Subject: Small six-axis arm for our assembly cells

We build cells that assemble laser scanners, and we need a table-mounted six-axis industrial arm to feed and screw in them. We would take 1,500 a year.

The arm must reach 600 mm from its waist axis to the wrist centre and carry 4 kg, gripper included. Please size it for 160 N straight down at the tool flange in any pose. Waist and shoulder should turn at 450°/s and the other axes at 500°/s or more. Parts come from the front and from beside the base, so the waist needs at least 300° of travel. A taught point must repeat within 0.05 mm.

Two fitters lift the arm into place, so it may weigh 30 kg at most. On the table it may cover 200 mm across by 270 mm deep, without cable plugs. The table has four M8 threads, 154 mm across by 132 mm deep. Our grippers fit ISO 9409-1-31.5-4-M5.

Our controller stays. It gives 200 V three-phase motor power and 24 V through a round 37-pin plug, talks to absolute encoders through a 25-pin D-sub, and has a 9-pin D-sub for gripper signals. We also need four 4 mm air lines and eight signal wires brought out beyond the shoulder. Up to there nothing may hang outside the arm, where it would catch on fixtures.

The cells run two shifts indoors, beside open optics, so no grease may escape. If power fails, the arm must not sink onto the work. Arms sometimes wait in store; after nine months without power they must still know their position.

We expect a maker with its own machining, assembly and test floor, and the usual suppliers of forgings, sheet work, mouldings, castings, extrusions, weldments, rubber, gears, printed parts, electronics, cable sets and finishes.

The designer's answer:

**Where the 600 mm goes**

The reach could be two links of 300 mm on the waist axis. The flange lies 65 mm beyond the wrist centre, so the elbow would then carry 160 N × 0.365 m = 58 N m before any link weight. That is more than the 56 N m peak of the elbow drive I can fit. I put the shoulder axis 100 mm in front of the waist and make both links 250 mm. The levers become 565 mm at the shoulder and 315 mm at the elbow.

With the arm level, 160 N asks 90 N m of J2, 50 of J3 and 10.4 of J5. The links' own weight brings these to about 113, 55 and 10.6 N m by my estimate. J4 sees 10.4 N m when the wrist is bent sideways. J1 carries no weight, only acceleration.

Play decides the gearing. One arc-minute at J2 is 0.16 mm at the flange, three times the permitted error, so ordinary planetary gears lose. All six joints get strain-wave reducers with crossed-roller output bearings.

| Joint | Motor | Belt, motor:driven | Reducer | Rated / peak, N m | Speed |
|---|---|---|---|---|---|
| J1 | 400 W | 44:68 | size 25, 50:1 | 51 / 127 | 450°/s |
| J2 | 400 W | 28:44 | size 25, 50:1 | 51 / 127 | 450°/s |
| J3 | 150 W | 32:28 | size 17, 80:1 | 23 / 56 | 514°/s |
| J4 | 50 W | 32:40 | size 14, 50:1 | 7 / 23 | 555°/s |
| J5 | 50 W | 28:20 | size 11, 100:1 | 5 / 11 | 500°/s |
| J6 | 50 W | 24:20 | size 11, 50:1 | 3.5 / 8.3 | 720°/s |

J5 needs 100:1, because the same size at 50:1 peaks at 8.3 N m. Its speed follows: 6,000 rpm × 28/20 / 100 = 84 rpm, or 504°/s.

J2 has 50:1 for its speed. With 80:1 and a 44:44 belt it would peak at 178 N m, but its wave generator would turn at 6,000 rpm, above the roughly 5,600 I expect for grease in size 25; smaller sizes may turn faster. The 28:44 belt turns it at 6,000 × 28/44 = 3,818 rpm, which gives 458°/s, and the peak of 127 N m still covers the 113.

**Motors beside the joints, wires through them**

A J2 motor in line with its reducer would start 63 mm from the mid-plane and end 175 mm out. I lay it across the shoulder, 118.3 mm from the joint, and drive by belt. The fork is then 176 mm wide over its covers, and the motor sits 7 mm from the waist axis. J3 is driven the same way from inside the upper arm. The J1 motor stands upright in the connector box, 71 mm behind the waist, which leaves the waist's centre free and keeps the base narrow.

A J6 motor in the wrist would be 56 mm long behind a 16.5 mm reducer, more than the whole 65 mm from J5 to the flange. Both wrist motors therefore lie in the forearm, and J6 is reached by a belt and a pair of mitre gears. Bending J5 turns J6 by 1/51, which the controller has to cancel.

The loom and air tubes rise through the hollow J1 shaft. They cross J2 and J3 through trunnions with a 39 mm bore, on the side away from the belts. The wrist's wires pass the hollow J4 shaft. Sleeves that move with the next link keep wires off the spinning shafts. At J1, 170° over 365 mm of free loom is 466°/m; at J4, 200° over 180 mm is 1,110°/m. The wires must lie loose and be torsion-rated. Air and gripper signals end at a plate on top of the elbow.

**Castings and what goes in them**

The base, shoulder, upper arm, elbow, forearm and wrist housing are A356, gravity die cast round sand cores and milled. Pressure die casting would need steel cores, and these cannot leave an elbow whose reducer pot stands into its cavity. A cutter cannot clear that cavity from solid either. Casting asks for draft, even walls and stock on every seat.

Stiffness, not strength, governs the sections. Between its root and the reducer bore, the upper arm's near cheek has a web 4.4 mm thick and 89 mm high at its waist. The moment there is 55 + 160 × 0.062 = 65 N m, which gives 65,000 / (4.4 × 89² / 6) = 11 MPa in the web alone, against some 50 MPa for cast A356 in fatigue. J2's twelve M4 screws on a 77 mm circle each pass 127 / 0.0385 / 12 = 275 N by friction; an 8.8 screw clamped to 4 kN holds 400 N at a coefficient of 0.1.

The moving links' covers and the hood are moulded in PC-ABS, which suits 1,500 sets a year and their rounded, drafted forms. Motor plates are laser-cut 5 mm steel, with slots that tension the belts by ±1.3 mm. Caps, shafts, glands and sleeves are turned; a cap's pilot and its bearing seat come from one chucking. Motors, reducers, pulleys, belts, bearings, seals and connectors are bought. The size 11 reducers need slim housings made to order.

Each reducer has an O-ring in its flexspline flange and another in its circular spline's bore. The hollow shafts run in lip seals. J2 to J5 have motor brakes.

A 3,600 mAh cell feeds six encoder counters at 0.06 mA each: 3,600 / 0.36 = 10,000 hours. It sits behind a side cover on the base.

**Building and opening it**

The base gets its waist drive first, then the shoulder. The upper arm slides into the shoulder's fork and is pinned by an input cap on one side and a trunnion on the other. Elbow, forearm and wrist are built on the bench and hung in the upper arm in the same way. The loom is threaded while the base is open below. Connector panel, bottom plate and covers close it. Gauge pins through reamed holes set the zeros of J1 to J5; a pin in the tool flange sets J6. The reducers have no dowels, so changing one means setting that zero again. Belts are reached by taking off covers and the base's plates. The J5 and J6 motors are plugged before they slide in, so they must slide out again before they can be unplugged.

**What holds and what does not**

- Reach: met, 100 + 250 + 250 = 600 mm.
- 160 N at the flange: to be tested. With the arm at rest J2 needs 113 of its 127 N m peak, but J3 needs 55 of 56 and J5 10.6 of 11, which is closer than I know the links' weights.
- 4 kg held still: not shown yet. J3 needs about 17 N m against 23 rated. J2 needs 23 for the links and 4 × 9.81 × 0.565 = 22 for the load, so 45 N m against 51 rated. Centred 50 mm beyond the flange, the load asks 47 of J2 and 4.7 of J5's 5, so the links' weights must first be worked out from the model.
- Speed: met by the gearing on five axes; J5 is to be tested. Its wave generator turns at 8,300 rpm in a unit made to order, which the supplier must confirm. For the same load J2's belt pulls 80/50 = 1.6 times as hard as it would with 80:1. At the 127 N m peak, with 70% efficiency and a pulley of 21 mm radius, that is 127 / 50 / 0.7 / 0.021 = 173 N, for which its 9 mm width must still be checked.
- Waist travel: met, 340°.
- Repeatability: to be tested.
- Mass: to be tested. 27 kg is my target, usual for an arm of this reach; the first arm must be weighed.
- Space on the table: met, 180 by 240 mm over the sockets.
- Table, flange and controller connections: met in size, with holes 154 by 132 mm apart, four M5 on a 31.5 mm circle and 37, 25 and 9 pins. Pin order and encoder protocol must still be asked of the buyer.
- Lines inside the arm: met as far as the elbow plate.
- No escaping grease: missed at the loom, otherwise to be tested. Along the input shafts of J2 to J5 and the wrist's cross shaft, only the bearings' own seals close the way out. The loom is greased too, behind covers without gaskets; it needs a dry lubricant.
- Power failure: J2 to J5 have brakes, whose hold is to be tested. J6 has no brake, so a gripper far off its axis may turn. For such grippers this is missed. J6 needs a motor with a brake; it is 22 mm longer and would run into J5's motor plate and belt, so the forearm must be rearranged there. Its extra 0.2 kg also adds 0.2 × 9.81 × 0.16 = 0.3 N m to J3's load.
- Nine months in store: met, 417 days on a fresh cell against 274. Hours without mains in service drain it too, so a used arm needs a new one, fitted with the 200 V cut but the encoders' 5 V on, before storage.
- Two-shift duty: missed at J3 by my figures, otherwise to be tested. The loom is a wearing part, and the air tubes at J1 stay within the roughly 500°/m I expect of them only if their twist spreads over the whole free length. At J3 they exceed it: 138° each way over 238 mm is 580°/m. There the loom needs 300 mm free, 138 / 0.3 = 460°/m, and a place to lie. J4's 1,110°/m is far above usual robot cable ratings; the wire's maker must confirm it, or that loom must grow too.

Two more limits stay open. With 160 N at the flange, J3's 1 N m of reserve, 0.7 with a brake on J6, leaves almost nothing to accelerate the forearm itself, and J2's 127 - 113 = 14 N m leaves little for the whole arm, so both need more torque, unless the buyer agrees to softer moves at full stretch. A load centred 50 mm beyond the flange leaves J5 only 11 / (4 × 0.115) = 24 m/s², gravity included; if the buyer's grippers need more, J5 needs a larger reducer. Neither answer is in yet. A third must go whatever the answers: the waist stop's urethane sleeve takes a slow overrun; at full speed its post bends, and by my estimate absorbs about 80 of 120 J. Controller limits and braking can fail with someone in the arm's way, so the stop alone must take all 120 J; its post, the dog that strikes it and the seats of both have to be sized for that and tested at full speed. The stops of J2 and J3 still need the same sum.

The model that follows still lacks these changes:

- Waist stop and J6 brake: they hold up its release.
- Longer loom at J3, and a dry lubricant on the whole loom: they must be in before the duty test.

design.py (build123d, millimetres) builds the pieces and their assembly, and ends with product, the parts list, where each made piece names the folder of its shop programs. Its other words: bodies: what moves as one, the first standing still; joins: how the copies of a body hold; joints: a tree, each at 0 in the pose drawn; couples: gears, screws, belts and cables; order: each copy with the way it comes from, and how far; show: about six seconds of the product at work; stands: false if it is held, hung or bolted down; mounted: what a wall, door or bench holds; part_of: the larger machine; yearly: how many are made in a year; spec: the ratings, loads, sizes and flows of such a product; drives: what moves each axis; tools: tool points with their payload; harnesses: wires and cables with their ends, holds and runs, cut to length. Part 1 of 4:

FILE: design.py
"""Compact six-axis industrial arm: 600 mm to the wrist centre, 4 kg payload.

Each link has its own frame, x along the link and y along its pitch axis.
The belts of J2 and J3 lie on the near side (-y), the harness on the far side (+y).
"""

import math
from collections import defaultdict, namedtuple
from contextlib import contextmanager
from functools import cache, partial
from itertools import count

from build123d import *


SHOULDER_OFFSET, SHOULDER_HEIGHT, UPPER_ARM, FOREARM, HAND = 100, 320, 250, 250, 65
J1, J2, J3, J4, J5 = -102, 26.5, 112.5, 90, 105  # from the base's front, from upright, from stretched out
RANGES = {"J1": (-170, 170), "J2": (-65, 160), "J3": (-135, 141), "J4": (-200, 200), "J5": (-135, 135), "J6": (-360, 360)}
NEAR, FAR = -1, 1
BUFFER_GAP, OVERRUN = 0.5, 2.5  # degrees beyond a range at which a buffer is met, and to which the links stay clear

# Shop sizes
STOCK, LEAD_IN, CORE_PRINT, PLAY, PRESS, SLIP = 1, 0.5, 18, 0.04, 0.01, 0.01
CAST_DRAFT, POCKET_DRAFT, COVER_DRAFT, HOOD_DRAFT = 1.1, 2, 3, 0.6
SHUT_OFF = 3  # lean of the hood's side edges, along which its mould shuts
EDGE_BREAK = 0.3  # on the milled edges that a hand meets
GATE_RELIEF = (6, 0.7)  # diameter and depth under a cover's gate, whose vestige stands up to 0.5 proud
PITCH = {2: 0.4, 2.5: 0.45, 3: 0.5, 4: 0.7, 5: 0.8, 6: 1, 8: 1.25}
CLEARANCE = {2: 2.4, 3: 3.4, 4: 4.5, 5: 5.5, 8: 9}
FLAT = 0.5  # depth of the flats on all shafts

# Mastering: under the covers a gauge pin passes through reamed holes in both links, with J3 at 90 degrees and the others at 0.
# J6 is then set by a pin in the tool flange, parallel to the J5 axis. Places are measured from the joint's axis
ARM_GAUGE, WRIST_GAUGE, GAUGE_DEPTH = 4, 3, 6
GAUGE_AT = {"J1": 67, "J2": 44, "J3": 38.5, "J4": (38.5, 12), "J5": 24}

# O-ring cords, squeezed 20 and 25%: the groove's width and depth, and its middle from a pilot's shoulder and from its end
Cord = namedtuple("Cord", "d width depth at")
THICK_CORD, THIN_CORD = Cord(1.5, 2, 1.2, 2), Cord(1, 1.3, 0.75, 1.5)

# Strain-wave units: outer ring on the flexspline, inner ring on the circular spline; seal is the bore of the O-ring in the flexspline's flange
Reducer = namedtuple("Reducer", "outer ring length inner bore outer_circle inner_circle screws thread cam sunk cord seal")
SIZE_25 = Reducer(110, 22, 34, 85, 66, 102, 77, 12, 4, 12, 5, THICK_CORD, 87)
SIZE_17 = Reducer(80, 14, 26.5, 60, 44, 74, 54, 12, 3, 10, 4, THIN_CORD, 63)
SIZE_14 = Reducer(70, 14, 23.5, 50, 36, 64, 44, 8, 3, 8, 5, THICK_CORD, 56)
SIZE_11 = Reducer(50, 8, 16.5, 38, 28.5, 45, 33.5, 8, 2, 6, 3.5, THIN_CORD, 39)  # a slim housing, made to order round the gear set of 27.9 pitch diameter

HOLLOW = {SIZE_25: 29, SIZE_14: 14}  # bores of the hollow wave generators of J1 and J4

# Servomotors with absolute encoders, ordered with short flatted shafts and sockets on the case
Frame = namedtuple("Frame", "square corner flange pilot circle thread angles shaft cap cap_length")
FRAME_60 = Frame(60, 80, 7, 50, 70, 5, (45, 135, 225, 315), 14, 48, 22)
FRAME_40 = Frame(40, 54, 5, 30, 46, 4, (45, 225), 8, 34, 16)
Motor = namedtuple("Motor", "name frame length shaft_length brake")
WAIST_MOTOR = Motor("Waist", FRAME_60, 90, 19, False)
SHOULDER_MOTOR = Motor("Shoulder", FRAME_60, 112, 21, True)
ELBOW_MOTOR = Motor("Elbow", FRAME_40, 104, 21, True)
ROLL_MOTOR = Motor("Roll", FRAME_40, 56, 12, False)  # J6
PITCH_MOTOR = Motor("Pitch", FRAME_40, 78, 12, True)  # J4 and J5
POWER_SOCKET, ENCODER_SOCKET, SOCKET_MOUTH = (-6.7, 4), (6, 4.5), 17  # across and above the case; behind the flange

# Toothed belts of 3 mm pitch; middle is the belt's distance from the motor flange
BELT_PITCH, BELT_BACK, PITCH_LINE, GROOVE_D, GROOVE_DEPTH = 3, 1.3, 0.38, 2.3, 1.15
Pulley = namedtuple("Pulley", "name teeth bore width hub thread neck", defaults=(None,))  # hub and neck: diameter, length
WAIST_PULLEY, ROLL_PULLEY = Pulley("Waist", 68, 35, 10, (50, 7), 4, (38.5, 5)), Pulley("Roll", 40, 20, 6, (30, 6), 3, (23.5, 3))
ARM_PULLEY, ELBOW_PULLEY = Pulley("Arm", 44, 10, 10, (22, 5.5), 4), Pulley("Elbow", 28, 10, 10, (22, 5.5), 4)
WRIST_PULLEY = Pulley("Wrist", 20, 5, 5, (13, 3.5), 2.5)
PULLEY_SCREWS = {9: (4, 5), 4: (3, 5)}  # the motor pulleys' set screws, by the belt's width; they end below the tooth grooves
Belt = namedtuple("Belt", "motor teeth driven length width middle")
BELTS = {"J1": Belt(WAIST_MOTOR, 44, WAIST_PULLEY, 312, 9, 11.5), "J2": Belt(SHOULDER_MOTOR, 28, ARM_PULLEY, 345, 9, 15),
         "J3": Belt(ELBOW_MOTOR, 32, ELBOW_PULLEY, 402, 9, 15), "J4": Belt(PITCH_MOTOR, 32, ROLL_PULLEY, 213, 4, 9.5),
         "J5": Belt(PITCH_MOTOR, 28, WRIST_PULLEY, 336, 4, 8.5), "J6": Belt(ROLL_MOTOR, 24, WRIST_PULLEY, 246, 4, 8.5)}

# Motor plates, x toward the driven pulley; corners are (x, y, radius)
PLATE, SLOT_TRAVEL = 5, 2
Plate = namedtuple("Plate", "frame corners slots thread")
WAIST_PLATE = Plate(FRAME_60, [(-32, -53, 8), (32, -53, 8), (32, 53, 8), (-32, 53, 8)], [(x, y) for x in (-16, 16) for y in (-46, 46)], 4)
SHOULDER_PLATE = Plate(FRAME_60, [(-27, -31, 5), (-14, -35, 10), (46, -35, 5), (46, 35, 5), (-14, 35, 10), (-27, 31, 5), (-40, 9, 12), (-40, -9, 12)],
                       [(38, -28), (38, 28), (-35, 0)], 3)
SMALL_PLATE = Plate(FRAME_40, [(-20.5, -29.5, 2), (-4, -29.5, 2), (2, -23.5, 2), (31.5, -23.5, 3), (31.5, 23.5, 3), (-20.5, 23.5, 2)], [(26, -19), (26, 19), (-12, -25.5)], 3)
ROLL_EAR_R = 5  # the J4 plate's ears clear the round ends of their milled recess over the slots' whole travel
ROLL_PLATE = Plate(FRAME_40, [(-20.5, -20.5, 2), (-9, -20.5, 1.5), (-9, -30, ROLL_EAR_R), (3, -30, ROLL_EAR_R), (3, -20.5, 1.5), (20.5, -20.5, 2),
                              (20.5, 20.5, 2), (3, 20.5, 1.5), (3, 30, ROLL_EAR_R), (-9, 30, ROLL_EAR_R), (-9, 20.5, 1.5), (-20.5, 20.5, 2)], [(-3, -26), (-3, 26)], 3)
BEDS = {"J2": (-14, 46, -35, 35), "J3": (-20, 31.5, -29.5, 23.5)}  # milled lands under the plates, which lead the motors' heat into the links

# Sealed ball bearings with C3 clearance, which leaves them play when both rings are pressed
Bearing = namedtuple("Bearing", "name bore outer width")
B6807, B6809, B6804 = Bearing("6807", 35, 47, 7), Bearing("6809", 45, 58, 7), Bearing("6804", 20, 32, 7)
B6001, B696, B684, MR126 = Bearing("6001", 12, 28, 8), Bearing("696", 6, 15, 5), Bearing("684", 4, 9, 4), Bearing("MR126", 6, 12, 4)
KEEPERS, KEEPER_SHEET, END_FLOAT = {B6807: (92, 2), B6804: (53, 1)}, 0.8, 0.3  # a keeper's diameter and the depth of its recess
LOWER_SEAL, KEEPER_HUB, KEEPER_FLOAT = (40, 50), (56, 4.5), 0.05  # the lip seal under J1's grease, shaft and bore; the hub that holds it
KEEPER_ROOM = 0.2  # over J1's two bearings, whose widths and seat stray by 0.17 at most

# Forks, from the middle outward: the hub between the cheeks, reducer face, cast cheek, cast floor, seats, rim
Fork = namedtuple("Fork", "hub face cheek floor seat rim wall")
ARM_FORK, WRIST_FORK = Fork(56, 57, 58, 62.4, 63, 72, 4), Fork(28.5, 29.5, 30, 34.4, 35, 43, 3.2)
# An input shaft runs in a bearing in its cap and in a nose bearing beyond the wave generator
Cap = namedtuple("Cap", "reducer bearing nose fork flange flange_d")
SHOULDER_CAP, ELBOW_CAP = Cap(SIZE_25, B6001, B696, ARM_FORK, 4, 86), Cap(SIZE_17, B6001, B696, ARM_FORK, 4, 62)
WRIST_CAP = Cap(SIZE_11, B696, B684, WRIST_FORK, 2, 39)
JOURNAL_FIT = {B6001: 0.01, B696: 0.008, MR126: 0.005}  # m5
CAP_LIP, NOSE_PROUD = 1, 1  # the cap's shoulder; how far the nose bearing stands out of its seat
CAM_SEATS = {B6001: (8, 15.5), B696: (6, 8.5)}  # bore of the wave generator; the collar that meets the bearing's inner ring
CamFlange = namedtuple("CamFlange", "d circle thread")  # four screws clamp the wave generator to it, so that it turns without backlash
CAM_FLANGES, CAM_SCREW_GRIP, COLLAR_STEP = {B6001: CamFlange(25, 19, 3), B696: CamFlange(15, 11, 2)}, 4, 0.5
TRUNNION_BORE, TRUNNION_PILOT, TRUNNION_FLANGE, TRUNNION_CIRCLE, TRUNNION_RIM = 39, 48, 63, 56, 3
TRUNNION_MOUTHS = (2, 4)  # radii over which the harness slides

# Base
FOOT, FOOT_HOLES, FOOT_PINS, FOOT_BLEND = (180, 160, 13), (77, 66), (82, 45), 4
BOLT_LENGTH = 30  # the mounting bolts' tips, in the table, are the lowest point
DRUM_R, BASE_TOP = 77, 165
DRUM_PLUG = -152  # degrees; it shuts the key's way to the J1 pulley's set screw
BASE_WALL, BASE_RIBS = 11, (0, 60, 90, 120, 180)
BASE_WEB = 9  # under the reducer; it feeds the bearing boss while the casting freezes
BOX_BACK, BOX_HALF, BOX_EAVE, BOX_TOP_HALF, BOX_TOP = 140, 66, 103, 53, 152
SIDE_PAD, SIDE_PAD_HOLES = (80, 39, 19), 30  # half across, half along, height
STOP_RADIUS, STOP_ANGLE, STOP_BOSS_R, STOP_SLEEVE, STOP_HEAD = 85, -80, 11.5, (16, 21), (14, 3)  # diameter, height
STOP_NECK, STOP_SHANK = 11, (10, 22)
WAIST_FACE, WAIST_MOTOR_Z = 168, 97.5  # output face of the J1 reducer; motor flange
SHEET, BOTTOM_SHEET, BOTTOM_SEAT = 3, 2, 5
BOTTOM_SCREWS = [(s * x, y) for s in (-1, 1) for x, y in ((32, 55), (62, -14), (51, -113))]
RIB_FOOT, BASE_EARTH, BASE_CLIP = 20, 55, (51, -28, 36)  # the earth screw on a rib; the cable clip on a lug
PANEL_SCREWS = [(s * x, z) for s in (-1, 1) for x, z in ((46, 144), (58, 14))]
Dsub = namedtuple("Dsub", "x z shell screws")
SIGNAL, USER = Dsub(-20, 108, 38, 47), Dsub(29, 108, 16, 25)  # D-sub shells B and E
DSUB_REAR, DSUB_PLAY = {SIGNAL: (41.3, 10.7), USER: (19.3, 10.7)}, 0.8  # rear shells to IEC 60807-3
POWER_AT, POWER_D, POWER_SCREWS, SCREEN_AT = (-8, 58), 30, 14, (-49, 65)
EARTH_AT, EARTH_STUD, EARTH_NUT = (-38, 28), (4, 16), (7, 3.2)  # the protective earth's own stud, flush with the panel's outside
JACK_POST, PLUG_EAR, EARTH_LUG = (5, 5), 22.5, 0.8  # across flats and height; seat of the plugs' screws; ring terminal
AIR_AT = [(49, 92 - 13 * k) for k in range(4)]
HATCH_AT, HATCH, HATCH_WINDOW, HATCH_SCREWS = (-103, 70), (62, 66), (44, 60), (27, 28)
BOARD, BOARD_HOLES, BOARD_SPACER = (41, 58, 1.6), [(-4, -23), (-4, 23)], (5.5, 10)
CELL, CELL_AT, CELL_PINS, HOLDER_WALL = (17, 50.5), (10.5, 0), 53, 1  # size A, upright

# Shoulder; its cheek is drawn about J2, x toward the J2 motor
RING_D, NECK_D, RING_Z, RING_HEIGHT = 150, 144, 166, 20
RING_SCREWS = (-150, -30, 90)  # degrees from the dog
DOG, DOG_FLAT = (15, 12, 19), 0.4  # radial, across, high
DOG_SHANK, DOG_SCREW = (12, 24), 18  # the set screw's distance from the head
FLOOR_TOP, DECK, TOE_TOP = 176, (192, 197), 208
CHEEK_SLOPE = 38.5
CHEEK = [(0, 0, 57), (52, -75, -32), (92, 0, 50.5), (118.5, 0, 46.5), (92, 0, 50.5), (52, 75, -32)]
CHEEK_SCREWS = [(x, s * y) for s in (-1, 1) for x, y in ((3, 51), (124, 41.5))]
SADDLE_BACK, SADDLE_FRONT, SADDLE_TOP, SHOULDER_ROOM = -40, 65, 249, 48
HOOD_HALF, HOOD_GAP = 57, 1
HOOD_PLAN = [(-79.5, 0, 30), (-78.5, -32, 5), (-61, -HOOD_HALF, 3), (SADDLE_FRONT, -HOOD_HALF, 3),
             (SADDLE_FRONT, HOOD_HALF, 3), (-61, HOOD_HALF, 3), (-78.5, 32, 5)]
HOOD_ROOF = [(75, 245.5), (10, 301), (-28, 301), (-90, 266)]
HOOD_EDGE, HOOD_COVE = 1.5, 1.25  # radii between roof and walls, outside and inside
HOOD_SCREWS = [(-49, 211), (-49, 251), (-19.5, 293.5)]
SHOULDER_BAR, SHOULDER_CLIP = (-51, 208), 73  # tie bar under the hood; cable clip's distance from J2
HARNESS_BAY = (-16, 244, 36)  # place and diameter of a flared bay in the window, beside the J2 motor's tail
CLIP_BORE, CLIP_BAND, CLIP_REACH = 12.5, (10, 1.2), 13  # band width and thickness; from the bundle to the screw
COVER_DEPTH, COVER_WALL, COVER_EDGE, COVER_SEAT, RECESS_R = 16, 2.5, 5, 10.5, 4
SHOULDER_EARTH, ARM_EARTH, ELBOW_EARTH, FOREARM_EARTH = (62, -24), (134, -24), (18, -34), (100, 25.5)  # bonding screws
BUFFER, BUFFER_STUD, BUFFER_BOSS = (20, 12), (6, 8), (11, 14)  # J2's buffers; half width and depth of their bosses
BUFFERS_AT, HOOD_NOTCH = [(52, 44), (70, 0)], (8, 35, 32, 60)  # along the arm's flank and across it: backward, forward

# J1 and J4: a cover with an O-ring and a lip seal shuts the gear. The cable sleeve, which reaches through the hollow shaft,
# is piloted in its bore and screwed to its top by a flange (rim); heights are measured from the reducer's output face
Gland = namedtuple("Gland", "reducer seal flange hub top tube wall reach rim circle screw collar crown mouth")
WAIST_GLAND = Gland(SIZE_25, (35, 42), 2, 48, 8, 27, 1.5, 73, 3, 40, ("Button screw", 3, 8), 33, 13, 3.5)
ROLL_GLAND = Gland(SIZE_14, (18, 24), 1.5, 30, 5.5, 12.5, 1.25, 55, 2, 24, ("Cap screw", 2, 5), 18, 9.5, 3)
SEAL_WIDTH = 4
BUSHES = {WAIST_GLAND: (22, 25), ROLL_GLAND: (8.8, 11)}  # in the sleeves' free ends: bore and reamed seat
BUSH_SPIGOT, BUSH_HEAD, BUSH_LAND, BUSH_GRIP = 6, 3, 0.5, 0.1

# Upper arm
ARM_HUB = [(0, 0, 59), (100, 0, 45)]
ARM_CHEEK = [(101, 6, 41), (101, -6, 41), (188, -544.5, -500), (UPPER_ARM, 0, 47), (188, 544.5, -500)]
ARM_SCREWS = [(x, s * y) for s in (-1, 1) for x, y in ((126, 41), (246, 41.5))]
ARM_ROOT, ARM_WALL = 130, 9
SCOOP_R, SCOOP_WALL = 58.5, 5  # the fork's root is hollowed for the rolling forearm
ELBOW_STOP_R, ELBOW_LUG, STOP_PIN, ELBOW_BUFFER, BUFFER_GRIP = 58, 7, (10, 24), (16, 12), 0.4  # J3's stops; the lug's half width
STOP_PIN_GRIP = 0.02  # the holes for the ISO 2338 m6 stop pins are reamed this much under size
ARM_BAR, ARM_CLIP = (40, 7), 135  # tie bar and cable clip

# Elbow
ELBOW_SEAM, ELBOW_FRONT, ELBOW_HALF, ELBOW_TOP, ELBOW_BEVEL, ELBOW_HUB_R, ELBOW_WALL = -52, 68, 44, 54, 9, 46, 4.5
BULGE_HALF, BULGE_DEPTH, BULGE_BEVEL = 36, 80, 6
ELBOW_SIDE = [(-90, -ELBOW_TOP, 2), (40, -ELBOW_TOP, 30), (90, -42, 2), (90, 42, 2), (32, ELBOW_TOP, 30), (-90, ELBOW_TOP, 2)]
BULGE_SIDE = [(-90, -BULGE_DEPTH, 2), (41, -BULGE_DEPTH, 10), (50, -30, 2), (-90, -30, 2)]
ELBOW_COVER_DEPTH, ELBOW_COVER_SEAT = 22, 4
ELBOW_SCREWS = [(z, s * y) for s in (-1, 1) for z, y in ((35, 38.5), (-71, 30))]
ROLL_SEAT, ROLL_MOTOR_X = 50, 19.5  # flexspline face of the J4 reducer; motor flange
USER_PLATE, USER_SEAT, USER_POSTS, USER_ROW = (-70, -28, 34), 55, [(-46, -7), (-46, 7)], -60
USER_AIR, USER_SOCKET_Y, PORT_THREAD, PORT_NUT = (-26, -13, 0, 13), 26, (8, 0.75), (10, 3)  # plugs up to 28 high clear the upper arm
POST = (7, 55)  # a tie post's size across flats and length

# Forearm
FOREARM_BACK, FOREARM_HALF, FORK_ROOT, FORK_R = 70, 34, 186.5, 30
FOREARM_SIDE = [(76, 28, 6), (76, -28, 6), (180, 0, FOREARM_HALF), (FOREARM, 0, FORK_R), (180, 0, FOREARM_HALF)]
FOREARM_SCREWS = [(x, s * y) for s in (-1, 1) for x, y in ((84, 29), (238, 25.5))]
FOREARM_COVER, FOREARM_STEP, FOREARM_COVER_SEAT = (7, 13, 9.5), (156, 176), 2  # depth at the heel, the motors and the fork; the blend between
FOREARM_SWING = 57  # the covers are crowned to this radius about J4
FOREARM_FLOOR, FOREARM_POST, SMALL_POST = 80, (93.5, 12), (5.5, 60)
FORK_PLATE, FORK_WINDOW, FORK_SCREWS = (57, 58, 1), 52, (23.5, 24)

# Wrist
BARREL_R, NOSE_R, NOSE_END, PLUG_BOSS = 28.5, 27, 57.5, (15, 30)
NOSE_SCREWS, NOSE_LAND = [(21, -7), (21, 7)], 24.5  # they take a clip for the tool's lines
HAND_SEAT, GEAR_ROOM, GEAR_BACK = 37, 20, 17  # flexspline face of the J6 reducer; mitre gears' bore and mounting distance
STUB_SEAT, STUB_FLANGE, STUB_CIRCLE = 23, (31, 3), 26
CIRCLIP, STUB_END = (19, 24.2, 1.2), 39.7  # DIN 471 20: groove, outside, thickness
CARTRIDGE_FLANGE, GEAR_NOSE, GEAR_FLOOR, GEAR_COLLAR = 2, 6, 8.3, 7.9
GEAR_MODULE, GEAR_TEETH, GEAR_FACE, GEAR_SCREW = 0.8, 20, 3.5, 13
FLANGE_D, FLANGE_CIRCLE, FLANGE_RECESS, FLANGE_PIN = 40, 31.5, (20, 6), (5, 7)  # ISO 9409-1-31.5-4-M5
FLANGE_COUNTERBORE = (4.5, 6.5)  # diameter and depth for the M2 heads, after DIN 974


# ---------------------------------------------------------------- outlines and plain solids

def lean(height, degrees):
    return height * math.tan(math.radians(degrees))


def polar(radius, degrees):
    return radius * math.cos(math.radians(degrees)), radius * math.sin(math.radians(degrees))


def bolt_circle(diameter, holes):
    return [polar(diameter / 2, (k + 0.5) * 360 / holes) for k in range(holes)]


def four(x, y):
    return [(-x, -y), (x, -y), (x, y), (-x, y)]


def spots(plane, points, height=0):
    """The plane, moved to each of the points on it."""
    return [Plane(plane.from_local_coords((x, y, height)), plane.x_dir, plane.z_dir) for x, y in points]


def facing(origin, out, along=None):
    return Plane(origin, along or ((0, 1, 0) if abs(out[0]) == 1 else (1, 0, 0)), out)


def turned_over(plane):
    return Plane(plane.origin, plane.x_dir, -plane.z_dir)


def side(way, distance, x=0, z=0, along=(1, 0, 0)):
    """A plane that looks out of a link's near or far side."""
    return Plane((x, way * distance, z), along, (0, way, 0))


def hull(circles, grow=0):
    """Arcs and tangents anticlockwise round circles (x, y, radius); a negative radius is a hollow."""
    rounds = [(Vector(x, y), r + grow) for x, y, r in circles]
    pairs = list(zip(rounds, rounds[1:] + rounds[:1]))
    normals = [math.degrees(math.atan2((b - a).Y, (b - a).X) - math.acos((ra - rb) / (b - a).length)) for (a, ra), (b, rb) in pairs]
    edges = []
    for k, ((a, ra), (b, rb)) in enumerate(pairs):
        start, end = normals[k - 1], normals[k]
        turn = (end - start) % 360 if ra > 0 else -((start - end) % 360)
        edges.append(Edge.make_three_point_arc(*(a + polar(ra, start + turn * t) for t in (0, 0.5, 1))))
        edges.append(Edge.make_line(a + polar(ra, end), b + polar(rb, end)))
    return Wire(edges)


def cornered(corners, grow=0):
    """An anticlockwise polygon with rounded corners (x, y, radius)."""
    points, circles = [Vector(x, y) for x, y, _ in corners], []
    for k, point in enumerate(points):
        into, onward = (point - points[k - 1]).normalized(), (points[(k + 1) % len(points)] - point).normalized()
        bend = math.copysign(1, into.cross(onward).Z)
        radius = bend * max(corners[k][2] + bend * grow, 0.8)
        centre = point + (into + onward).cross(Vector(0, 0, 1)) * ((grow - radius) / (1 + into.dot(onward)))
        circles.append((centre.X, centre.Y, radius))
    return hull(circles)


def oblong(x0, x1, y0, y1, radius):
    return partial(cornered, [(x0, y0, radius), (x1, y0, radius), (x1, y1, radius), (x0, y1, radius)])


def lofted(outline, levels, plane=Plane.XY):
    """A solid through an outline at levels (height, growth)."""
    return Solid.make_loft([outline(grow).moved(plane.offset(height).location) for height, grow in levels], ruled=True)


def slab(outline, low, high, grow=0, plane=Plane.XZ):
    return Solid.extrude(Face(outline(grow).moved(plane.offset(low).location)), plane.z_dir * (high - low))


def drafted(outline, half, plane=Plane.XZ, bevel=0):
    """A body that leaves a die both ways from its middle, with the outline's size at its sides."""
    levels = [(half - bevel, 0)] + [(half, -bevel)] * bool(bevel)
    return lofted(outline, [(-h, g) for h, g in levels[::-1]] + [(0, lean(half - bevel, CAST_DRAFT))] + levels, plane)


def rod(plane, diameter, low, high, draft=0):
    """A round that has its diameter at high, and grows by the draft toward low."""
    if draft:
        return Solid.make_cone(diameter / 2 + lean(high - low, draft), diameter / 2, high - low, plane.offset(low))
    return Solid.make_cylinder(diameter / 2, high - low, plane.offset(low))


def block(x0, x1, y0, y1, z0, z1):
    return Solid.make_box(abs(x1 - x0), abs(y1 - y0), abs(z1 - z0), Plane((min(x0, x1), min(y0, y1), min(z0, z1))))


def remove(*solids):
    for solid in solids:
        add(solid, mode=Mode.SUBTRACT)


# ---------------------------------------------------------------- machined features
# Each lies on a plane that looks out of the metal; over is how far the metal stands above that plane.

Cut = namedtuple("Cut", "kind plane d depth over size", defaults=(0, 0, None))


def faced(plane, length, width, over=STOCK):
    return [Cut("face", plane, 0, 0, over, (length, width))]


def field(plane, length, width, cutter, depth=0, over=STOCK):
    return [Cut("field", plane, cutter, depth, over, (length, width))]


def pocket(plane, diameter, depth, over=STOCK, cored=True):
    return [Cut("pocket", plane, diameter, depth, over, cored)]


def seat(plane, diameter, depth, over=0, cored=True):
    """An H7 bore with a lead-in."""
    return [Cut("seat", plane, diameter, depth, over, cored)]


def spot_faced(plane, points, diameter, over=STOCK):
    return [Cut("pocket", p, diameter, 0, over, False) for p in spots(plane, points)]


def back_faced(plane, diameter, through):
    """The far face of a wall, cut through its bore."""
    return [Cut("back", plane, diameter, 3, 0, through)]


def spigot(plane, diameter, depth):
    return [Cut("spigot", plane, diameter, depth)]


def drilled(plane, points, diameter, depth, over=0):
    return [Cut("drill", p, diameter, depth, over) for p in spots(plane, points)]


def reamed(plane, points, diameter, depth):
    return [Cut("ream", p, diameter, depth) for p in spots(plane, points)]


def tapped(plane, points, thread, depth, over=0, pitch=None):
    return [Cut("tap", p, thread, depth, over, pitch or PITCH[thread]) for p in spots(plane, points)]


def pilot_hole(cut):
    """Diameter and full depth of the drilled hole."""
    if cut.kind == "tap":
        return round(cut.d - cut.size, 2), cut.depth + 2 * cut.size
    return (round(cut.d - 0.2, 1), cut.depth + 1) if cut.kind == "ream" else (cut.d, cut.depth)


def chips(cut):
    """What a feature takes away."""
    top, r = cut.over + 0.3, cut.d / 2
    if cut.kind in ("face", "field"):
        x, y = cut.size[0] / 2, cut.size[1] / 2
        return slab(oblong(-x, x, -y, y, r or 1), -cut.depth, top, plane=cut.plane)
    if cut.kind == "pocket":
        return rod(cut.plane, cut.d, -cut.depth, top)
    if cut.kind == "back":
        return rod(cut.plane, cut.d, -cut.depth, 0)
    if cut.kind == "spigot":
        half = [(r, top), (r + 8, top), (r + 8, -cut.depth), (r, -cut.depth)]
    elif cut.kind == "seat":
        half = [(0, top), (r + LEAD_IN, top), (r + LEAD_IN, 0), (r, -LEAD_IN), (r, -cut.depth), (0, -cut.depth)]
    else:
        d, deep = pilot_hole(cut)
        half = [(0, top), (r, top), (r, -cut.depth)] + [(d / 2, -cut.depth), (d / 2, -deep)] * (cut.kind != "drill") + [(0, -deep - lean(d / 2, 20))]
    section = Face(Wire.make_polygon([cut.plane.from_local_coords((x, 0, z)) for x, z in half]))
    return Solid.revolve(section, 360, Axis(cut.plane.origin, cut.plane.z_dir))


def machine(cuts):
    holes = [chips(cut) for cut in cuts if cut.kind in ("tap", "ream")]
    remove(*(chips(cut) for cut in cuts if cut.kind not in ("tap", "ream", "drill")))
    remove(*filter(None, ([chips(cut) for cut in cuts if cut.kind == "drill"], holes)))


Turned = namedtuple("Turned", "start outside inside edge mouths", defaults=((), 0.3, (0, 0)))  # steps (diameter, up to z); radii at the bore's ends


def stepped(start, steps, edge, inside=False):
    """Points (radius, z) along turned steps, every outer corner chamfered."""
    way, points = -1 if inside else 1, []
    for k, (diameter, end) in enumerate(steps):
        r, begin = diameter / 2, steps[k - 1][1] if k else start
        proud = [r and (not 0 <= n < len(steps) or way * (diameter - steps[n][0]) > 2 * edge) for n in (k - 1, k + 1)]
        points += [(r - way * edge, begin), (r, begin + edge)] if proud[0] else [(r, begin)]
        points += [(r, end - edge), (r - way * edge, end)] if proud[1] else [(r, end - 0.5 * (k + 1 < len(steps) and abs(diameter - steps[k + 1][0]) < 0.1))]
    return points


def half_section(shape):
    inside = stepped(shape.start, shape.inside, shape.edge, True) or [(0, shape.start), (0, shape.outside[-1][1])]
    if shape.mouths[0]:
        inside[:2] = [(inside[1][0], inside[0][1])]
    if shape.mouths[1]:
        inside[-2:] = [(inside[-2][0], inside[-1][1])]
    section = upright(stepped(shape.start, shape.outside, shape.edge) + inside[::-1])
    for (r, z), radius in zip((inside[0], inside[-1]), shape.mouths):
        if radius:
            section = section.fillet_2d(radius, section.vertices().sort_by_distance((r, 0, z))[:1])
    return section


def upright(points):
    """A sketch of points (radius, z), to be revolved about z."""
    return Face(Wire.make_polygon([(r, 0, z) for r, z in points]))


# ---------------------------------------------------------------- where the drives lie in their links

def tip_radius(teeth):
    return teeth * BELT_PITCH / math.tau - PITCH_LINE


def centres(joint):
    """The centre distance at which a joint's belt is taut."""
    belt = BELTS[joint]
    straight = belt.length - BELT_PITCH * (belt.teeth + belt.driven.teeth) / 2
    step = 2 * (tip_radius(belt.driven.teeth) - tip_radius(belt.teeth))
    return (straight + math.sqrt(straight ** 2 - 2 * step ** 2)) / 4


def cheek_side(way, distance):
    x, z = polar(1, 180 + CHEEK_SLOPE)
    return side(way, distance, SHOULDER_OFFSET, SHOULDER_HEIGHT, (x, 0, z))


def across(x, way=1):
    return facing((x, 0, 0), (way, 0, 0))


def level(z, way=1):
    return facing((0, 0, z), (0, 0, way))


CENTRE = [(0, 0)]
MOTOR_AT = {"J1": Plane((0, -centres("J1"), WAIST_MOTOR_Z), (0, 1, 0), (0, 0, 1)),
            "J2": spots(cheek_side(NEAR, ARM_FORK.seat), [(centres("J2"), 0)])[0].rotated((0, 180, 0)),
            "J3": side(NEAR, ARM_FORK.seat, UPPER_ARM - centres("J3")),
            "J4": Plane((ROLL_MOTOR_X, 0, -centres("J4")), (0, 0, 1), (1, 0, 0)),
            "J5": side(NEAR, WRIST_FORK.seat, FOREARM - centres("J5")),
            "J6": side(FAR, WRIST_FORK.seat, FOREARM - centres("J6"))}
J6_SLOTS = [(x, -y) for x, y in SMALL_PLATE.slots]  # that plate lies turned over
WAIST_SEAT = WAIST_FACE - SIZE_25.length
PANEL = side(NEAR, BOX_BACK)
HATCH_FACE = Plane((-BOX_HALF, *HATCH_AT), (0, -1, 0), (-1, 0, 0))
DOG_FACE = Plane((*polar(RING_D / 2, STOP_ANGLE + 90), RING_Z + RING_HEIGHT / 2), (0, 0, 1), (*polar(1, STOP_ANGLE + 90), 0))
DOG_LOCK = facing((*polar(RING_D / 2 - DOG_FLAT - DOG_SCREW, STOP_ANGLE + 90), RING_Z), (0, 0, -1))
WAIST_HUB_Z = WAIST_MOTOR_Z + BELTS["J1"].middle - (WAIST_PULLEY.width + WAIST_PULLEY.hub[1]) / 2
WAIST_ACCESS = Plane((*polar(DRUM_R + lean(BASE_TOP - WAIST_HUB_Z, CAST_DRAFT), DRUM_PLUG), WAIST_HUB_Z), (0, 0, 1), (*polar(1, DRUM_PLUG), 0))
BASE_CLIP_FACE = facing(BASE_CLIP, (0, 0, -1), (*polar(1, 105), 0))


def buffer_face(end):
    """The seat of the buffer that the upper arm's flank meets at the back (0) or the front (1) end of J2."""
    (along, y), way, ((_, _, hub), (length, _, tip)) = BUFFERS_AT[end], 1 - 2 * end, ARM_HUB
    slope = 90 - RANGES["J2"][end] + way * (BUFFER_GAP - math.degrees(math.asin((hub - tip) / length)))
    out = Vector(polar(1, slope - way * 90))
    x, z, _ = Vector(SHOULDER_OFFSET, SHOULDER_HEIGHT) + polar(along, slope) - out * (hub + lean(ARM_FORK.hub - y, CAST_DRAFT) + BUFFER[1])
    return Plane((x, y, z), (0, 1, 0), (out.X, 0, out.Y))


def elbow_stops():
    """Where the buffered pins of J3 stand in the far cheek."""
    beyond = BUFFER_GAP + math.degrees(math.asin((ELBOW_LUG + ELBOW_BUFFER[0] / 2) / ELBOW_STOP_R))
    return [polar(ELBOW_STOP_R, end + math.copysign(beyond, end)) for end in RANGES["J3"]]


STOP_PIN_FACE = side(FAR, ARM_FORK.cheek - ELBOW_BUFFER[1] + STOP_PIN[1], UPPER_ARM)


def outer_bolts(reducer):
    return bolt_circle(reducer.outer_circle, reducer.screws)


def inner_bolts(reducer):
    return bolt_circle(reducer.inner_circle, reducer.screws)


def reducer_pocket(floor, reducer, depth):
    """A pilot and a bolt circle for a reducer's outer ring, at the floor of a wider pocket."""
    return (pocket(floor.offset(depth), reducer.outer + 2, depth - 5) + seat(floor.offset(5), reducer.outer, 5)
            + tapped(floor, outer_bolts(reducer), reducer.thread, 2.8 * reducer.thread))


def bearing_pair_seat(face, bearing, lip):
    """Two bearings between a lip and a keeper ring, which lies under the reducer."""
    (keeper, sunk), floor = KEEPERS[bearing], 2 * bearing.width + 1
    recess = pocket(face, keeper + 0.6, sunk, 0, False)
    return recess + seat(face.offset(-sunk), bearing.outer - PRESS, floor - sunk) + pocket(face.offset(-floor), bearing.outer - 3, lip + 1, 0)


def support_seat(face):
    return seat(face, B6809.outer - PRESS, B6809.width) + pocket(face.offset(-B6809.width), B6809.outer - 4, 4, 0)


def nose_seat(cap):
    """In the floor of a reducer's pot, with a relief behind the inner ring."""
    floor, depth = side(NEAR, cap.fork.face - cap.reducer.length), cap.nose.width - NOSE_PROUD
    return seat(floor, cap.nose.outer - PRESS, depth, cored=False) + pocket(floor.offset(-depth), cap.nose.outer - 2, 0.5, 0, False)


def cap_seat(face, cap):
    wall, reducer = cap.fork.seat - cap.fork.face, cap.reducer
    return (spot_faced(face, CENTRE, cap.flange_d + 4) + seat(face, reducer.bore, wall + 2) + back_faced(face.offset(-wall), reducer.inner + 5, reducer.bore)
            + drilled(face, inner_bolts(reducer), CLEARANCE[reducer.thread], wall + 1))


def trunnion_seat(face):
    return spot_faced(face, CENTRE, TRUNNION_FLANGE + 4) + seat(face, TRUNNION_PILOT, 6) + tapped(face, bolt_circle(TRUNNION_CIRCLE, 4), 3, 6.5)


def cover_seat(rim, screws, gate, depth=7):
    """The threads for a cover, and a relief under its gate mark"""
    return tapped(rim, screws, 3, depth) + pocket(spots(rim, [(gate, 0)])[0], *GATE_RELIEF, 0, False)


def plate_seats(face, slots, over=STOCK):
    return spot_faced(face, slots, 10, over) + tapped(face, slots, 3, 7.5)


def bed_face(joint):
    x0, x1, y0, y1 = BEDS[joint]
    return field(spots(MOTOR_AT[joint], [((x0 + x1) / 2, (y0 + y1) / 2)])[0], x1 - x0 + 2, y1 - y0 + 2, 10)


def notch(x, y, radius):
    """A screw's boss or recess, which runs out to the edge."""
    return partial(hull, [(x, y, radius), (x, y + math.copysign(12, y), radius + 1)])


def cheek_pocket(outline, middle, fork, screws, pads):
    """The belt or cable room in a cheek, round its screw bosses and its pads."""
    top = fork.rim + STOCK + 1
    with BuildPart() as room:
        add(lofted(outline, [(fork.floor, -fork.wall - lean(top - fork.floor, POCKET_DRAFT)), (top, -fork.wall)], middle))
        remove([lofted(notch(x, y, 4), [(fork.floor - 1, 0.4), (top + 1, 0)], middle) for x, y in screws])
        remove(*pads)
    return room.part


def pad(face, diameter):
    return rod(face, diameter, -1, STOCK, 10)


def small_pads(face, points):
    return [pad(p, 8.5) for p in spots(face, points)]


def bed(joint):
    return lofted(oblong(*BEDS[joint], 4), [(-1, 0.3), (STOCK, 0)], MOTOR_AT[joint])


# ---------------------------------------------------------------- castings: the die's form, the sand core, the machining

def box_body(inset, back, bottom):
    """The connector box, with its sloped upper edges."""
    rows = [(bottom, BOX_HALF + lean(BOX_EAVE - bottom, CAST_DRAFT)), (BOX_EAVE, BOX_HALF), (BOX_TOP - inset, BOX_TOP_HALF + inset / 4)]
    return Solid.make_loft([Wire.make_polygon([(inset - x, -back - lean(BOX_TOP - z, CAST_DRAFT), z), (x - inset, -back - lean(BOX_TOP - z, CAST_DRAFT), z),
                                               (x - inset, -10, z), (inset - x, -10, z)]) for z, x in rows], ruled=True)


def foot_blend():
    """The cove between the drum and the foot, which runs out at the foot's front edge."""
    z, r = FOOT[2], DRUM_R + lean(BASE_TOP - FOOT[2] - FOOT_BLEND, CAST_DRAFT)
    with BuildPart() as blend:
        add(rod(Plane.XY, 2 * (r + 0.8 * FOOT_BLEND), z - 2, z + 0.8 * FOOT_BLEND))
        remove(Solid.make_torus(r + FOOT_BLEND - 0.1, FOOT_BLEND, level(z + FOOT_BLEND - 0.1)))
        add(lofted(oblong(-FOOT[0] / 2, FOOT[0] / 2, -FOOT[1] / 2, FOOT[1] / 2, 7), [(z - 3, -0.9), (z + FOOT_BLEND, -1.2)]), mode=Mode.INTERSECT)
    return blend.part


@cache
def base_form():
    top, (x, y, height) = BASE_TOP + STOCK, SIDE_PAD
    with BuildPart() as form:
        with BuildSketch(level(-STOCK)):
            RectangleRounded(FOOT[0], FOOT[1] + 1.5, 7)
        extrude(amount=FOOT[2] + STOCK, taper=POCKET_DRAFT)
        fillet(form.edges().group_by(Axis.Z)[-1], 1.5)
        add(rod(Plane.XY, 2 * DRUM_R, -STOCK, top, CAST_DRAFT))
        add(foot_blend())
        add(box_body(0, BOX_BACK + STOCK, -STOCK))
        add(drafted(oblong(-y, y, BASE_TOP - height, top + 5, 2), x + STOCK, Plane.YZ))
        add(lofted(partial(hull, [(*polar(r, STOP_ANGLE), STOP_BOSS_R) for r in (DRUM_R - 8, STOP_RADIUS)]), [(BOX_TOP - 2, 0.6), (top, 0)]))
        split(bisect_by=level(top), keep=Keep.BOTTOM)
        remove(rod(Plane.XY, SIZE_25.outer - STOCK, WAIST_SEAT + STOCK, top + 1, -POCKET_DRAFT))
    return form.part


@cache
def base_core():
    """A collar on ribs takes the reducer, with the bearing boss under it; two ledges carry the J1 motor"""
    with BuildPart() as core:
        add(rod(Plane.XY, 2 * (DRUM_R - BASE_WALL), -CORE_PRINT, BASE_TOP - BASE_WALL, CAST_DRAFT))
        add(box_body(BASE_WALL, BOX_BACK + CORE_PRINT, -CORE_PRINT))
        revolve(upright([(0, WAIST_SEAT - 18), (29, WAIST_SEAT - 18), (31, WAIST_SEAT - BASE_WEB),
                         (DRUM_R - 4, WAIST_SEAT - BASE_WEB), (DRUM_R, BASE_TOP), (0, BASE_TOP)]), Axis.Z, mode=Mode.SUBTRACT)
        remove([block(48, DRUM_R, -4, 4, RIB_FOOT, WAIST_SEAT).rotate(Axis.Z, angle) for angle in BASE_RIBS])
        add(rod(Plane.XY, B6807.outer - 5, WAIST_SEAT - 20, WAIST_SEAT + CORE_PRINT))
        remove([block(s * 40, s * 70, -centres("J1") - 22, -centres("J1") + 22, WAIST_MOTOR_Z + PLATE - STOCK, WAIST_MOTOR_Z + PLATE + 8) for s in (-1, 1)])
        remove([rod(p, 15.6, BOTTOM_SEAT - STOCK, 13) for p in spots(Plane.XY, BOTTOM_SCREWS)])
        remove([rod(p, 11, -13, 5) for p in spots(PANEL, PANEL_SCREWS)])
        remove(slab(oblong(-4.5, 4.5, -4.5, 15, 3), -9, STOCK, plane=BASE_CLIP_FACE))
    return core.part


def base_cuts():
    under, top, ledge = level(0, -1), level(BASE_TOP), turned_over(MOTOR_AT["J1"].offset(PLATE))
    cuts = faced(spots(under, [(0, 32)])[0], FOOT[0] + 4, 230) + drilled(under, four(*FOOT_HOLES), CLEARANCE[8], FOOT[2] + 1)
    cuts += reamed(under, [(s * FOOT_PINS[0], -FOOT_PINS[1]) for s in (-1, 1)], 6, 8)  # locating holes
    cuts += spot_faced(level(BOTTOM_SEAT, -1), [(x, -y) for x, y in BOTTOM_SCREWS], 16, BOTTOM_SEAT)
    cuts += tapped(level(BOTTOM_SEAT, -1), [(x, -y) for x, y in BOTTOM_SCREWS], 4, 10)
    cuts += field(ledge, 66, 108, 20) + tapped(ledge, WAIST_PLATE.slots, 4, 9.5)
    cuts += faced(spots(top, [(0, -8)])[0], 170, 180) + reducer_pocket(level(WAIST_SEAT), SIZE_25, BASE_TOP - WAIST_SEAT)
    cuts += bearing_pair_seat(level(WAIST_SEAT), B6807, 3) + reamed(top, [polar(STOP_RADIUS, STOP_ANGLE)], STOP_SHANK[0], STOP_SHANK[1] + 3)
    cuts += reamed(top, [(0, -GAUGE_AT["J1"])], ARM_GAUGE, GAUGE_DEPTH) + plate_seats(level(RIB_FOOT + STOCK, -1), [(BASE_EARTH, 0)])
    cuts += spot_faced(BASE_CLIP_FACE, CENTRE, 16) + tapped(BASE_CLIP_FACE, CENTRE, 3, 10)
    cuts += faced(spots(PANEL, [(0, BOX_TOP / 2)])[0], 140, 158, 4.5) + tapped(PANEL, PANEL_SCREWS, 4, 8.5)
    for way in (-1, 1):
        land = facing((way * SIDE_PAD[0], 0, BASE_TOP - SIDE_PAD[2] / 2), (way, 0, 0))
        cuts += field(land, 100, 26, 20) + tapped(land, [(-SIDE_PAD_HOLES, 0), (SIDE_PAD_HOLES, 0)], 5, 9)
    cuts += field(HATCH_FACE, HATCH[0] + 6, HATCH[1] + 6, 12, over=1.5) + field(HATCH_FACE, *HATCH_WINDOW, 8, BASE_WALL + 1, 0)
    return cuts + tapped(HATCH_FACE, four(*HATCH_SCREWS), 3, BASE_WALL + 2) + tapped(WAIST_ACCESS, CENTRE, 6, BASE_WALL + 3)


def make_base():
    with BuildPart() as base:
        add(base_form())
        remove(base_core())
        machine(base_cuts())
    return base.part


def under_roof(drop):
    """All that lies so far under the hood's roof."""
    roof = [(x, z, 2 if k in (0, 3) else 8) for k, (x, z) in enumerate(HOOD_ROOF)]
    return slab(partial(cornered, [(HOOD_ROOF[-1][0], 150, 2), (HOOD_ROOF[0][0], 150, 2), *roof]), -70, 70, -drop)


def eaves(solid):
    """The edges round the faces that look up."""
    edges = [edge for face in solid.faces() if face.normal_at().Z > 0.3 for edge in face.edges()]
    return [edge for edge in edges if edges.count(edge) == 1]


def hood_body(inset, bottom):
    plan = [(x, y, radius + inset) for x, y, radius in HOOD_PLAN]
    with BuildPart() as body:
        add(lofted(partial(cornered, plan), [(z, -inset - lean(z - DECK[1], HOOD_DRAFT)) for z in (bottom, 310)]))
        add(under_roof(inset), mode=Mode.INTERSECT)
        fillet(eaves(body.part), HOOD_COVE if inset else HOOD_EDGE)
    return body.part


def saddle(front, bottom, top):
    """The block under the cheeks, seen from the side; its back leans with the hood's edges."""
    low, high = (SADDLE_BACK - lean(SADDLE_TOP - z, SHUT_OFF) for z in (bottom, top))
    return partial(cornered, [(low, bottom, 2), (front, bottom, 2), (front, top, 2), (high, top, 2)])


@cache
def shoulder_form():
    fork, cheek = ARM_FORK, partial(hull, CHEEK)
    with BuildPart() as form:
        add(drafted(cheek, fork.rim + STOCK, cheek_side(NEAR, 0)))
        add(drafted(saddle(SADDLE_FRONT - 1.2, DECK[0] - 0.5, SADDLE_TOP), fork.cheek - 0.5))
        neck = NECK_D / 2 + 1.5
        add(rod(Plane.XY, 2 * neck, RING_Z - 9, DECK[1]) & drafted(oblong(-80, 80, RING_Z - STOCK, DECK[1] - 3, 1), 75))
        toe = Solid.revolve(upright([(0, DECK[0] - 3), (neck + 1, DECK[0] - 3), (neck + 2, DECK[0] - 2), (neck + 2, TOE_TOP - 6), (60, TOE_TOP + 4), (0, TOE_TOP + 4)]), 360, Axis.Z)
        add(toe & drafted(oblong(52, 90, DECK[0], 230, 2), 60))
        add(slab(partial(cornered, HOOD_PLAN), 180, 210, plane=Plane.XY) & drafted(oblong(-90, 0, DECK[0] + 0.5, DECK[1] - 1.3, 1), 60))  # deck under the hood
        tabs = partial(cornered, [(-56, 194, 2), (6, 194, 2), (6, 296.8, 2), (-25, 296.8, 4), (-56, 262, 8)])  # they take the hood's screws
        add(drafted(tabs, 56) & hood_body(COVER_WALL, 190))
        add(drafted(oblong(SADDLE_FRONT - 6, SADDLE_FRONT + 11, TOE_TOP + 5, 237, 1), BUFFER_BOSS[0] + 1))  # the core leaves a buffer's boss of this
        pads = [pad(cheek_side(NEAR, fork.seat), SHOULDER_CAP.flange_d + 2), bed("J2"), *small_pads(MOTOR_AT["J2"], SHOULDER_PLATE.slots[2:])]
        remove(cheek_pocket(cheek, cheek_side(NEAR, 0), fork, CHEEK_SCREWS, pads))
        far = cheek_side(FAR, fork.seat)
        remove(cheek_pocket(cheek, cheek_side(FAR, 0), fork, CHEEK_SCREWS, [pad(far, TRUNNION_FLANGE + 2), *small_pads(far, [(SHOULDER_CLIP, CLIP_REACH), SHOULDER_EARTH])]))
    return form.part

@cache
def shoulder_core():
    fork, motor = ARM_FORK, MOTOR_AT["J2"]
    with BuildPart() as core:
        add(block(-10, 175, -fork.cheek, fork.cheek, TOE_TOP + 4, 392))  # the gap of the fork
        remove(under_roof(COVER_WALL + 0.5) & block(-20, SADDLE_FRONT, -70, 70, 150, 320))
        remove(rod(cheek_side(NEAR, fork.face), SIZE_25.inner + 4, -STOCK, 3))
        add(slab(oblong(-95, SADDLE_FRONT - 7, DECK[1] + 1, 315, 4), -SHOULDER_ROOM, SHOULDER_ROOM))
        add(rod(Plane.XY, NECK_D - 20, FLOOR_TOP + STOCK, DECK[0] - 3))
        add(rod(Plane.XY, NECK_D - 21, FLOOR_TOP + 2, DECK[1] + 6) & block(-70, SADDLE_FRONT - 8, 1 - SHOULDER_ROOM, SHOULDER_ROOM - 1, 170, 210))
        remove(rod(DOG_FACE, DOG_SHANK[0] + 10, -DOG_SHANK[1], 0))
        add(rod(DOG_FACE, DOG_SHANK[0] + 0.6, -DOG_SHANK[1] - 5.7, -DOG_SHANK[1]))  # the reamer runs out here
        add(rod(Plane.XY, 50, RING_Z - CORE_PRINT, FLOOR_TOP + 3))
        add(rod(motor, 81, -fork.seat - fork.face + 0.5, fork.face - fork.seat - 0.5))  # room round the J2 motor
        add(slab(oblong(0, 54, -28, 28, 3), -fork.seat - fork.face + 0.5, fork.face - fork.seat - 0.5, plane=motor))
        add(rod(cheek_side(NEAR, 0), TRUNNION_PILOT - 3 * STOCK, -fork.seat - CORE_PRINT, fork.seat + CORE_PRINT))
        add(rod(cheek_side(NEAR, 0), SIZE_25.bore - 3 * STOCK, 0, fork.seat + CORE_PRINT))
        add(slab(oblong(-31.6, 32, -31, 31, 7), -10, CORE_PRINT, plane=motor))
        add(slab(oblong(20, 41, -14, 14, 3), -18, CORE_PRINT, plane=motor))
        add(rod(motor, 78, -2 * fork.seat - CORE_PRINT, -fork.seat))  # the harness's window
        bay = side(FAR, SHOULDER_ROOM, *HARNESS_BAY[:2])
        add([rod(bay, HARNESS_BAY[2], -1, 4, 45), rod(bay, HARNESS_BAY[2], 4, fork.seat + CORE_PRINT - SHOULDER_ROOM)])
        remove(rod(side(FAR, 0, *SHOULDER_BAR), 8, -55, 55))
        half, depth = BUFFER_BOSS
        for end, reach in enumerate((fork.seat + 3 - BUFFERS_AT[0][1], half)):
            remove(slab(oblong(-half, reach, -half, half, 3), -depth, 0, plane=buffer_face(end)))
            add(rod(buffer_face(end), BUFFER[0] + 1.5, 0, 2 * BUFFER[1]))
    return core.part


def shoulder_cuts():
    fork, under, face = ARM_FORK, level(RING_Z, -1), level(WAIST_FACE + WAIST_GLAND.flange, -1)
    cuts = faced(under, 152, 152, 2.5) + spigot(under, NECK_D - 0.2, RING_HEIGHT) + seat(under, SIZE_25.inner, face.origin.Z - RING_Z, cored=False)
    cuts += pocket(face, 52, FLOOR_TOP - WAIST_FACE, 0) + reamed(under, [(-GAUGE_AT["J1"], 0)], ARM_GAUGE, DECK[1] - RING_Z + 1)
    cuts += back_faced(level(FLOOR_TOP, -1), 88, 52) + drilled(face, inner_bolts(SIZE_25), CLEARANCE[4], FLOOR_TOP - WAIST_FACE + 1)
    for way in (NEAR, FAR):
        rim = cheek_side(way, fork.rim)
        cuts += faced(side(way, fork.rim, 59, 288), 204, 186) + cover_seat(rim, CHEEK_SCREWS, -CHEEK[0][2])
        cuts += [cut for x, z in HOOD_SCREWS for cut in tapped(side(way, 54, x, z), CENTRE, 3, 7.5, 1)]
    cuts += cap_seat(cheek_side(NEAR, fork.seat), SHOULDER_CAP) + bed_face("J2")
    cuts += tapped(MOTOR_AT["J2"], SHOULDER_PLATE.slots[:2], 3, 7.5) + plate_seats(MOTOR_AT["J2"], SHOULDER_PLATE.slots[2:])
    cuts += trunnion_seat(cheek_side(FAR, fork.seat)) + plate_seats(cheek_side(FAR, fork.seat), [(SHOULDER_CLIP, CLIP_REACH), SHOULDER_EARTH])
    cuts += reamed(side(FAR, fork.floor, SHOULDER_OFFSET, SHOULDER_HEIGHT - GAUGE_AT["J2"]), CENTRE, ARM_GAUGE, GAUGE_DEPTH)
    cuts += [cut for end in (0, 1) for cut in tapped(buffer_face(end), CENTRE, BUFFER_STUD[0], BUFFER_STUD[1] + 1.5)]
    return cuts + reamed(DOG_FACE.offset((NECK_D - RING_D) / 2), CENTRE, DOG_SHANK[0], DOG_SHANK[1] - 2) + tapped(DOG_LOCK, CENTRE, 4, 6)


def make_shoulder():
    with BuildPart() as shoulder:
        add(shoulder_form())
        remove(shoulder_core())
        machine(shoulder_cuts())
    return shoulder.part


@cache
def upper_arm_form():
    fork, cheek = ARM_FORK, partial(hull, ARM_CHEEK)
    with BuildPart() as form:
        add(drafted(cheek, fork.rim + STOCK))
        add(drafted(partial(hull, ARM_HUB), fork.hub, bevel=1.5))
        remove(cheek_pocket(cheek, side(NEAR, 0), fork, ARM_SCREWS, [pad(side(NEAR, fork.seat, UPPER_ARM), ELBOW_CAP.flange_d + 2), bed("J3")]))
        pads = [pad(side(FAR, fork.seat, UPPER_ARM), TRUNNION_FLANGE + 2), *small_pads(side(FAR, fork.seat), [(ARM_CLIP, CLIP_REACH), ARM_EARTH])]
        remove(cheek_pocket(cheek, side(FAR, 0), fork, ARM_SCREWS, pads))
        add([rod(p, STOP_PIN[0] + 8, -9, STOCK, POCKET_DRAFT) for p in spots(STOP_PIN_FACE, elbow_stops())])
        for way in (NEAR, FAR):  # ribs along the cheeks
            add([lofted(oblong(140, 222, z - 2, z + 2, 1.5), [(fork.floor - 1, 0), (fork.rim - 3, -0.4)], side(way, 0)) for z in (-29, 29)])
        remove(rod(side(NEAR, 0), SIZE_25.outer - STOCK, fork.face - SIZE_25.length + STOCK, fork.hub + 1, -POCKET_DRAFT))
    return form.part


def scoops(radius):
    """The room that the rolling forearm takes at both ends of J3."""
    ways = [polar(1, end + math.copysign(OVERRUN, end)) for end in RANGES["J3"]]
    return [rod(Plane((UPPER_ARM, 0, 0), (0, 1, 0), (x, 0, -z)), 2 * radius, 95, 200) for x, z in ways]


@cache
def upper_arm_core():
    fork, floor = ARM_FORK, ARM_FORK.face - SIZE_25.length
    with BuildPart() as core:
        add(slab(partial(hull, [(0, 0, fork.hub), (85, 0, 45)]), ARM_WALL - fork.hub, fork.hub - ARM_WALL, -ARM_WALL + 0.5))
        fillet(core.edges().group_by(Axis.Y)[0] + core.edges().group_by(Axis.Y)[-1], 3)
        add(slab(oblong(66, ARM_ROOT - ARM_WALL + 1, -39, 39, 24), -fork.face, fork.face))
        remove(*scoops(SCOOP_R + SCOOP_WALL))
        remove(rod(side(NEAR, 0), SIZE_25.outer + 12, floor - 8, fork.hub) - rod(side(NEAR, 0), 84, floor - 9, floor - 5, 30))  # the J2 reducer's pot
        remove(rod(side(NEAR, 0), B696.outer + 9, floor - 8, floor))
        remove(rod(side(FAR, 0), B6809.outer + 12, fork.hub - 10, fork.hub))
        remove(rod(Plane((*ARM_BAR, 0)), 8, -55, 55))
        add(rod(side(FAR, 0), B6809.outer - 6, 40, fork.hub + CORE_PRINT))
        add(slab(oblong(-22, 22, -21, 30, 4), -12, CORE_PRINT, plane=MOTOR_AT["J3"]))
        add(slab(oblong(68, ARM_ROOT - ARM_WALL - 1, -35, 35, 22), 50, fork.seat + CORE_PRINT, plane=side(FAR, 0)))  # the harness's window
        add(block(ARM_ROOT, UPPER_ARM + 65, -fork.cheek, fork.cheek, -65, 65) - rod(side(NEAR, fork.face, UPPER_ARM), SIZE_17.inner + 4, -STOCK, 3))
        add(rod(side(NEAR, 0, UPPER_ARM), SIZE_17.bore - 3 * STOCK, -fork.seat - CORE_PRINT, fork.seat + CORE_PRINT))
        add([scoop & block(60, ARM_ROOT + 1, -fork.face, fork.face, -60, 60) for scoop in scoops(SCOOP_R)])
    return core.part


def upper_arm_cuts():
    fork, cuts = ARM_FORK, faced(across(-ARM_HUB[0][2] - 0.4, -1), 90, 30)  # the gate is dressed off at the heel
    for way in (NEAR, FAR):
        cuts += faced(side(way, fork.rim, 178), 244, 100) + cover_seat(side(way, fork.rim), ARM_SCREWS, ARM_CHEEK[0][0] - ARM_CHEEK[0][2])
    cuts += reducer_pocket(side(NEAR, fork.face - SIZE_25.length), SIZE_25, SIZE_25.length - 1) + nose_seat(SHOULDER_CAP)
    cuts += support_seat(side(FAR, fork.hub)) + reamed(side(FAR, fork.hub), [(-GAUGE_AT["J2"], 0)], ARM_GAUGE, GAUGE_DEPTH)
    cuts += reamed(side(FAR, fork.floor, UPPER_ARM), [(GAUGE_AT["J3"], 0)], ARM_GAUGE, GAUGE_DEPTH)
    cuts += spot_faced(STOP_PIN_FACE, elbow_stops(), 20) + reamed(STOP_PIN_FACE, elbow_stops(), STOP_PIN[0] - STOP_PIN_GRIP, STOP_PIN[1] - ELBOW_BUFFER[1] + 1)
    cuts += cap_seat(side(NEAR, fork.seat, UPPER_ARM), ELBOW_CAP) + bed_face("J3") + tapped(MOTOR_AT["J3"], SMALL_PLATE.slots, 3, 7.5)
    return cuts + trunnion_seat(side(FAR, fork.seat, UPPER_ARM)) + plate_seats(side(FAR, fork.seat), [(ARM_CLIP, CLIP_REACH), ARM_EARTH])


def make_upper_arm():
    with BuildPart() as arm:
        add(upper_arm_form())
        remove(upper_arm_core())
        machine(upper_arm_cuts())
    return arm.part


ELBOW_BACK = Plane((ELBOW_SEAM, 0, 0), (0, 0, 1), (-1, 0, 0))
ROLL_HUB_X = ROLL_MOTOR_X + BELTS["J4"].middle - (ROLL_PULLEY.width + ROLL_PULLEY.hub[1]) / 2
ROLL_ACCESS = Plane((ROLL_HUB_X, 0, ELBOW_TOP))  # for the key to the J4 pulley's set screw


@cache
def elbow_form():
    with BuildPart() as form:
        add(drafted(partial(cornered, ELBOW_SIDE), ELBOW_HALF, bevel=ELBOW_BEVEL))
        add(drafted(partial(cornered, BULGE_SIDE), BULGE_HALF, bevel=BULGE_BEVEL))
        add(drafted(oblong(ELBOW_SEAM - 9, USER_PLATE[1], ELBOW_TOP - 3, USER_SEAT + STOCK, 1), USER_PLATE[2]))
        add(drafted(oblong(ELBOW_SEAM - STOCK, ELBOW_FRONT + STOCK, -100, 100, 2), 50), mode=Mode.INTERSECT)
        add([rod(side(way, 0), 2 * ELBOW_HUB_R, 30, ARM_FORK.hub, CAST_DRAFT) for way in (NEAR, FAR)])
        lug = oblong(ELBOW_HUB_R - 4, ELBOW_FRONT - 2, -ELBOW_LUG, ELBOW_LUG, 2)  # it meets the buffers of J3
        add(lofted(lug, [(ELBOW_HALF - 1, 0.1), (ARM_FORK.hub, -0.2)], side(FAR, 0)))
        remove(rod(side(NEAR, 0), SIZE_17.outer - STOCK, ARM_FORK.face - SIZE_17.length + STOCK, ARM_FORK.hub + 1, -POCKET_DRAFT))
    return form.part


@cache
def elbow_core():
    floor, wall = ARM_FORK.face - SIZE_17.length, ELBOW_WALL
    with BuildPart() as core:
        add(slab(elbow_section, ELBOW_SEAM - 36, CORE_PRINT, -wall, ELBOW_BACK))
        add(slab(oblong(-44, 44, wall - ELBOW_HALF + 0.5, ELBOW_HALF - wall - 0.5, 14), ELBOW_SEAM - ROLL_SEAT + 7, 0, plane=ELBOW_BACK))
        remove(rod(side(NEAR, 0), 91, floor - 7, ARM_FORK.hub) - rod(side(NEAR, 0), 62, floor - 8, floor - 4, 30))  # the J3 reducer's pot
        remove(rod(side(NEAR, 0), B696.outer + 9, floor - 7.5, floor), rod(across(ROLL_SEAT), B6804.outer + 9, -17, 0))
        add(rod(side(FAR, 0), 78, 30, ARM_FORK.hub - 10))
        add(rod(side(FAR, 0), B6809.outer - 6, 30, ARM_FORK.hub + CORE_PRINT))
        add(rod(across(ROLL_SEAT), B6804.outer - 5, -20, 5))
        add(rod(across(ROLL_SEAT), SIZE_14.outer - 2 * STOCK, STOCK, ELBOW_FRONT - ROLL_SEAT + CORE_PRINT))
        remove([slab(oblong(x - 5, x + 5, y * 1.15 - 8.5, y * 1.15 + 8.5, 3), PLATE - STOCK, 17, plane=MOTOR_AT["J4"]) for x, y in ROLL_PLATE.slots])
        remove([rod(p, 8, -11, 3) for p in spots(ELBOW_BACK, ELBOW_SCREWS)])
        remove(slab(notch(*ELBOW_EARTH, 4), -12, 3, plane=ELBOW_BACK))
    return core.part
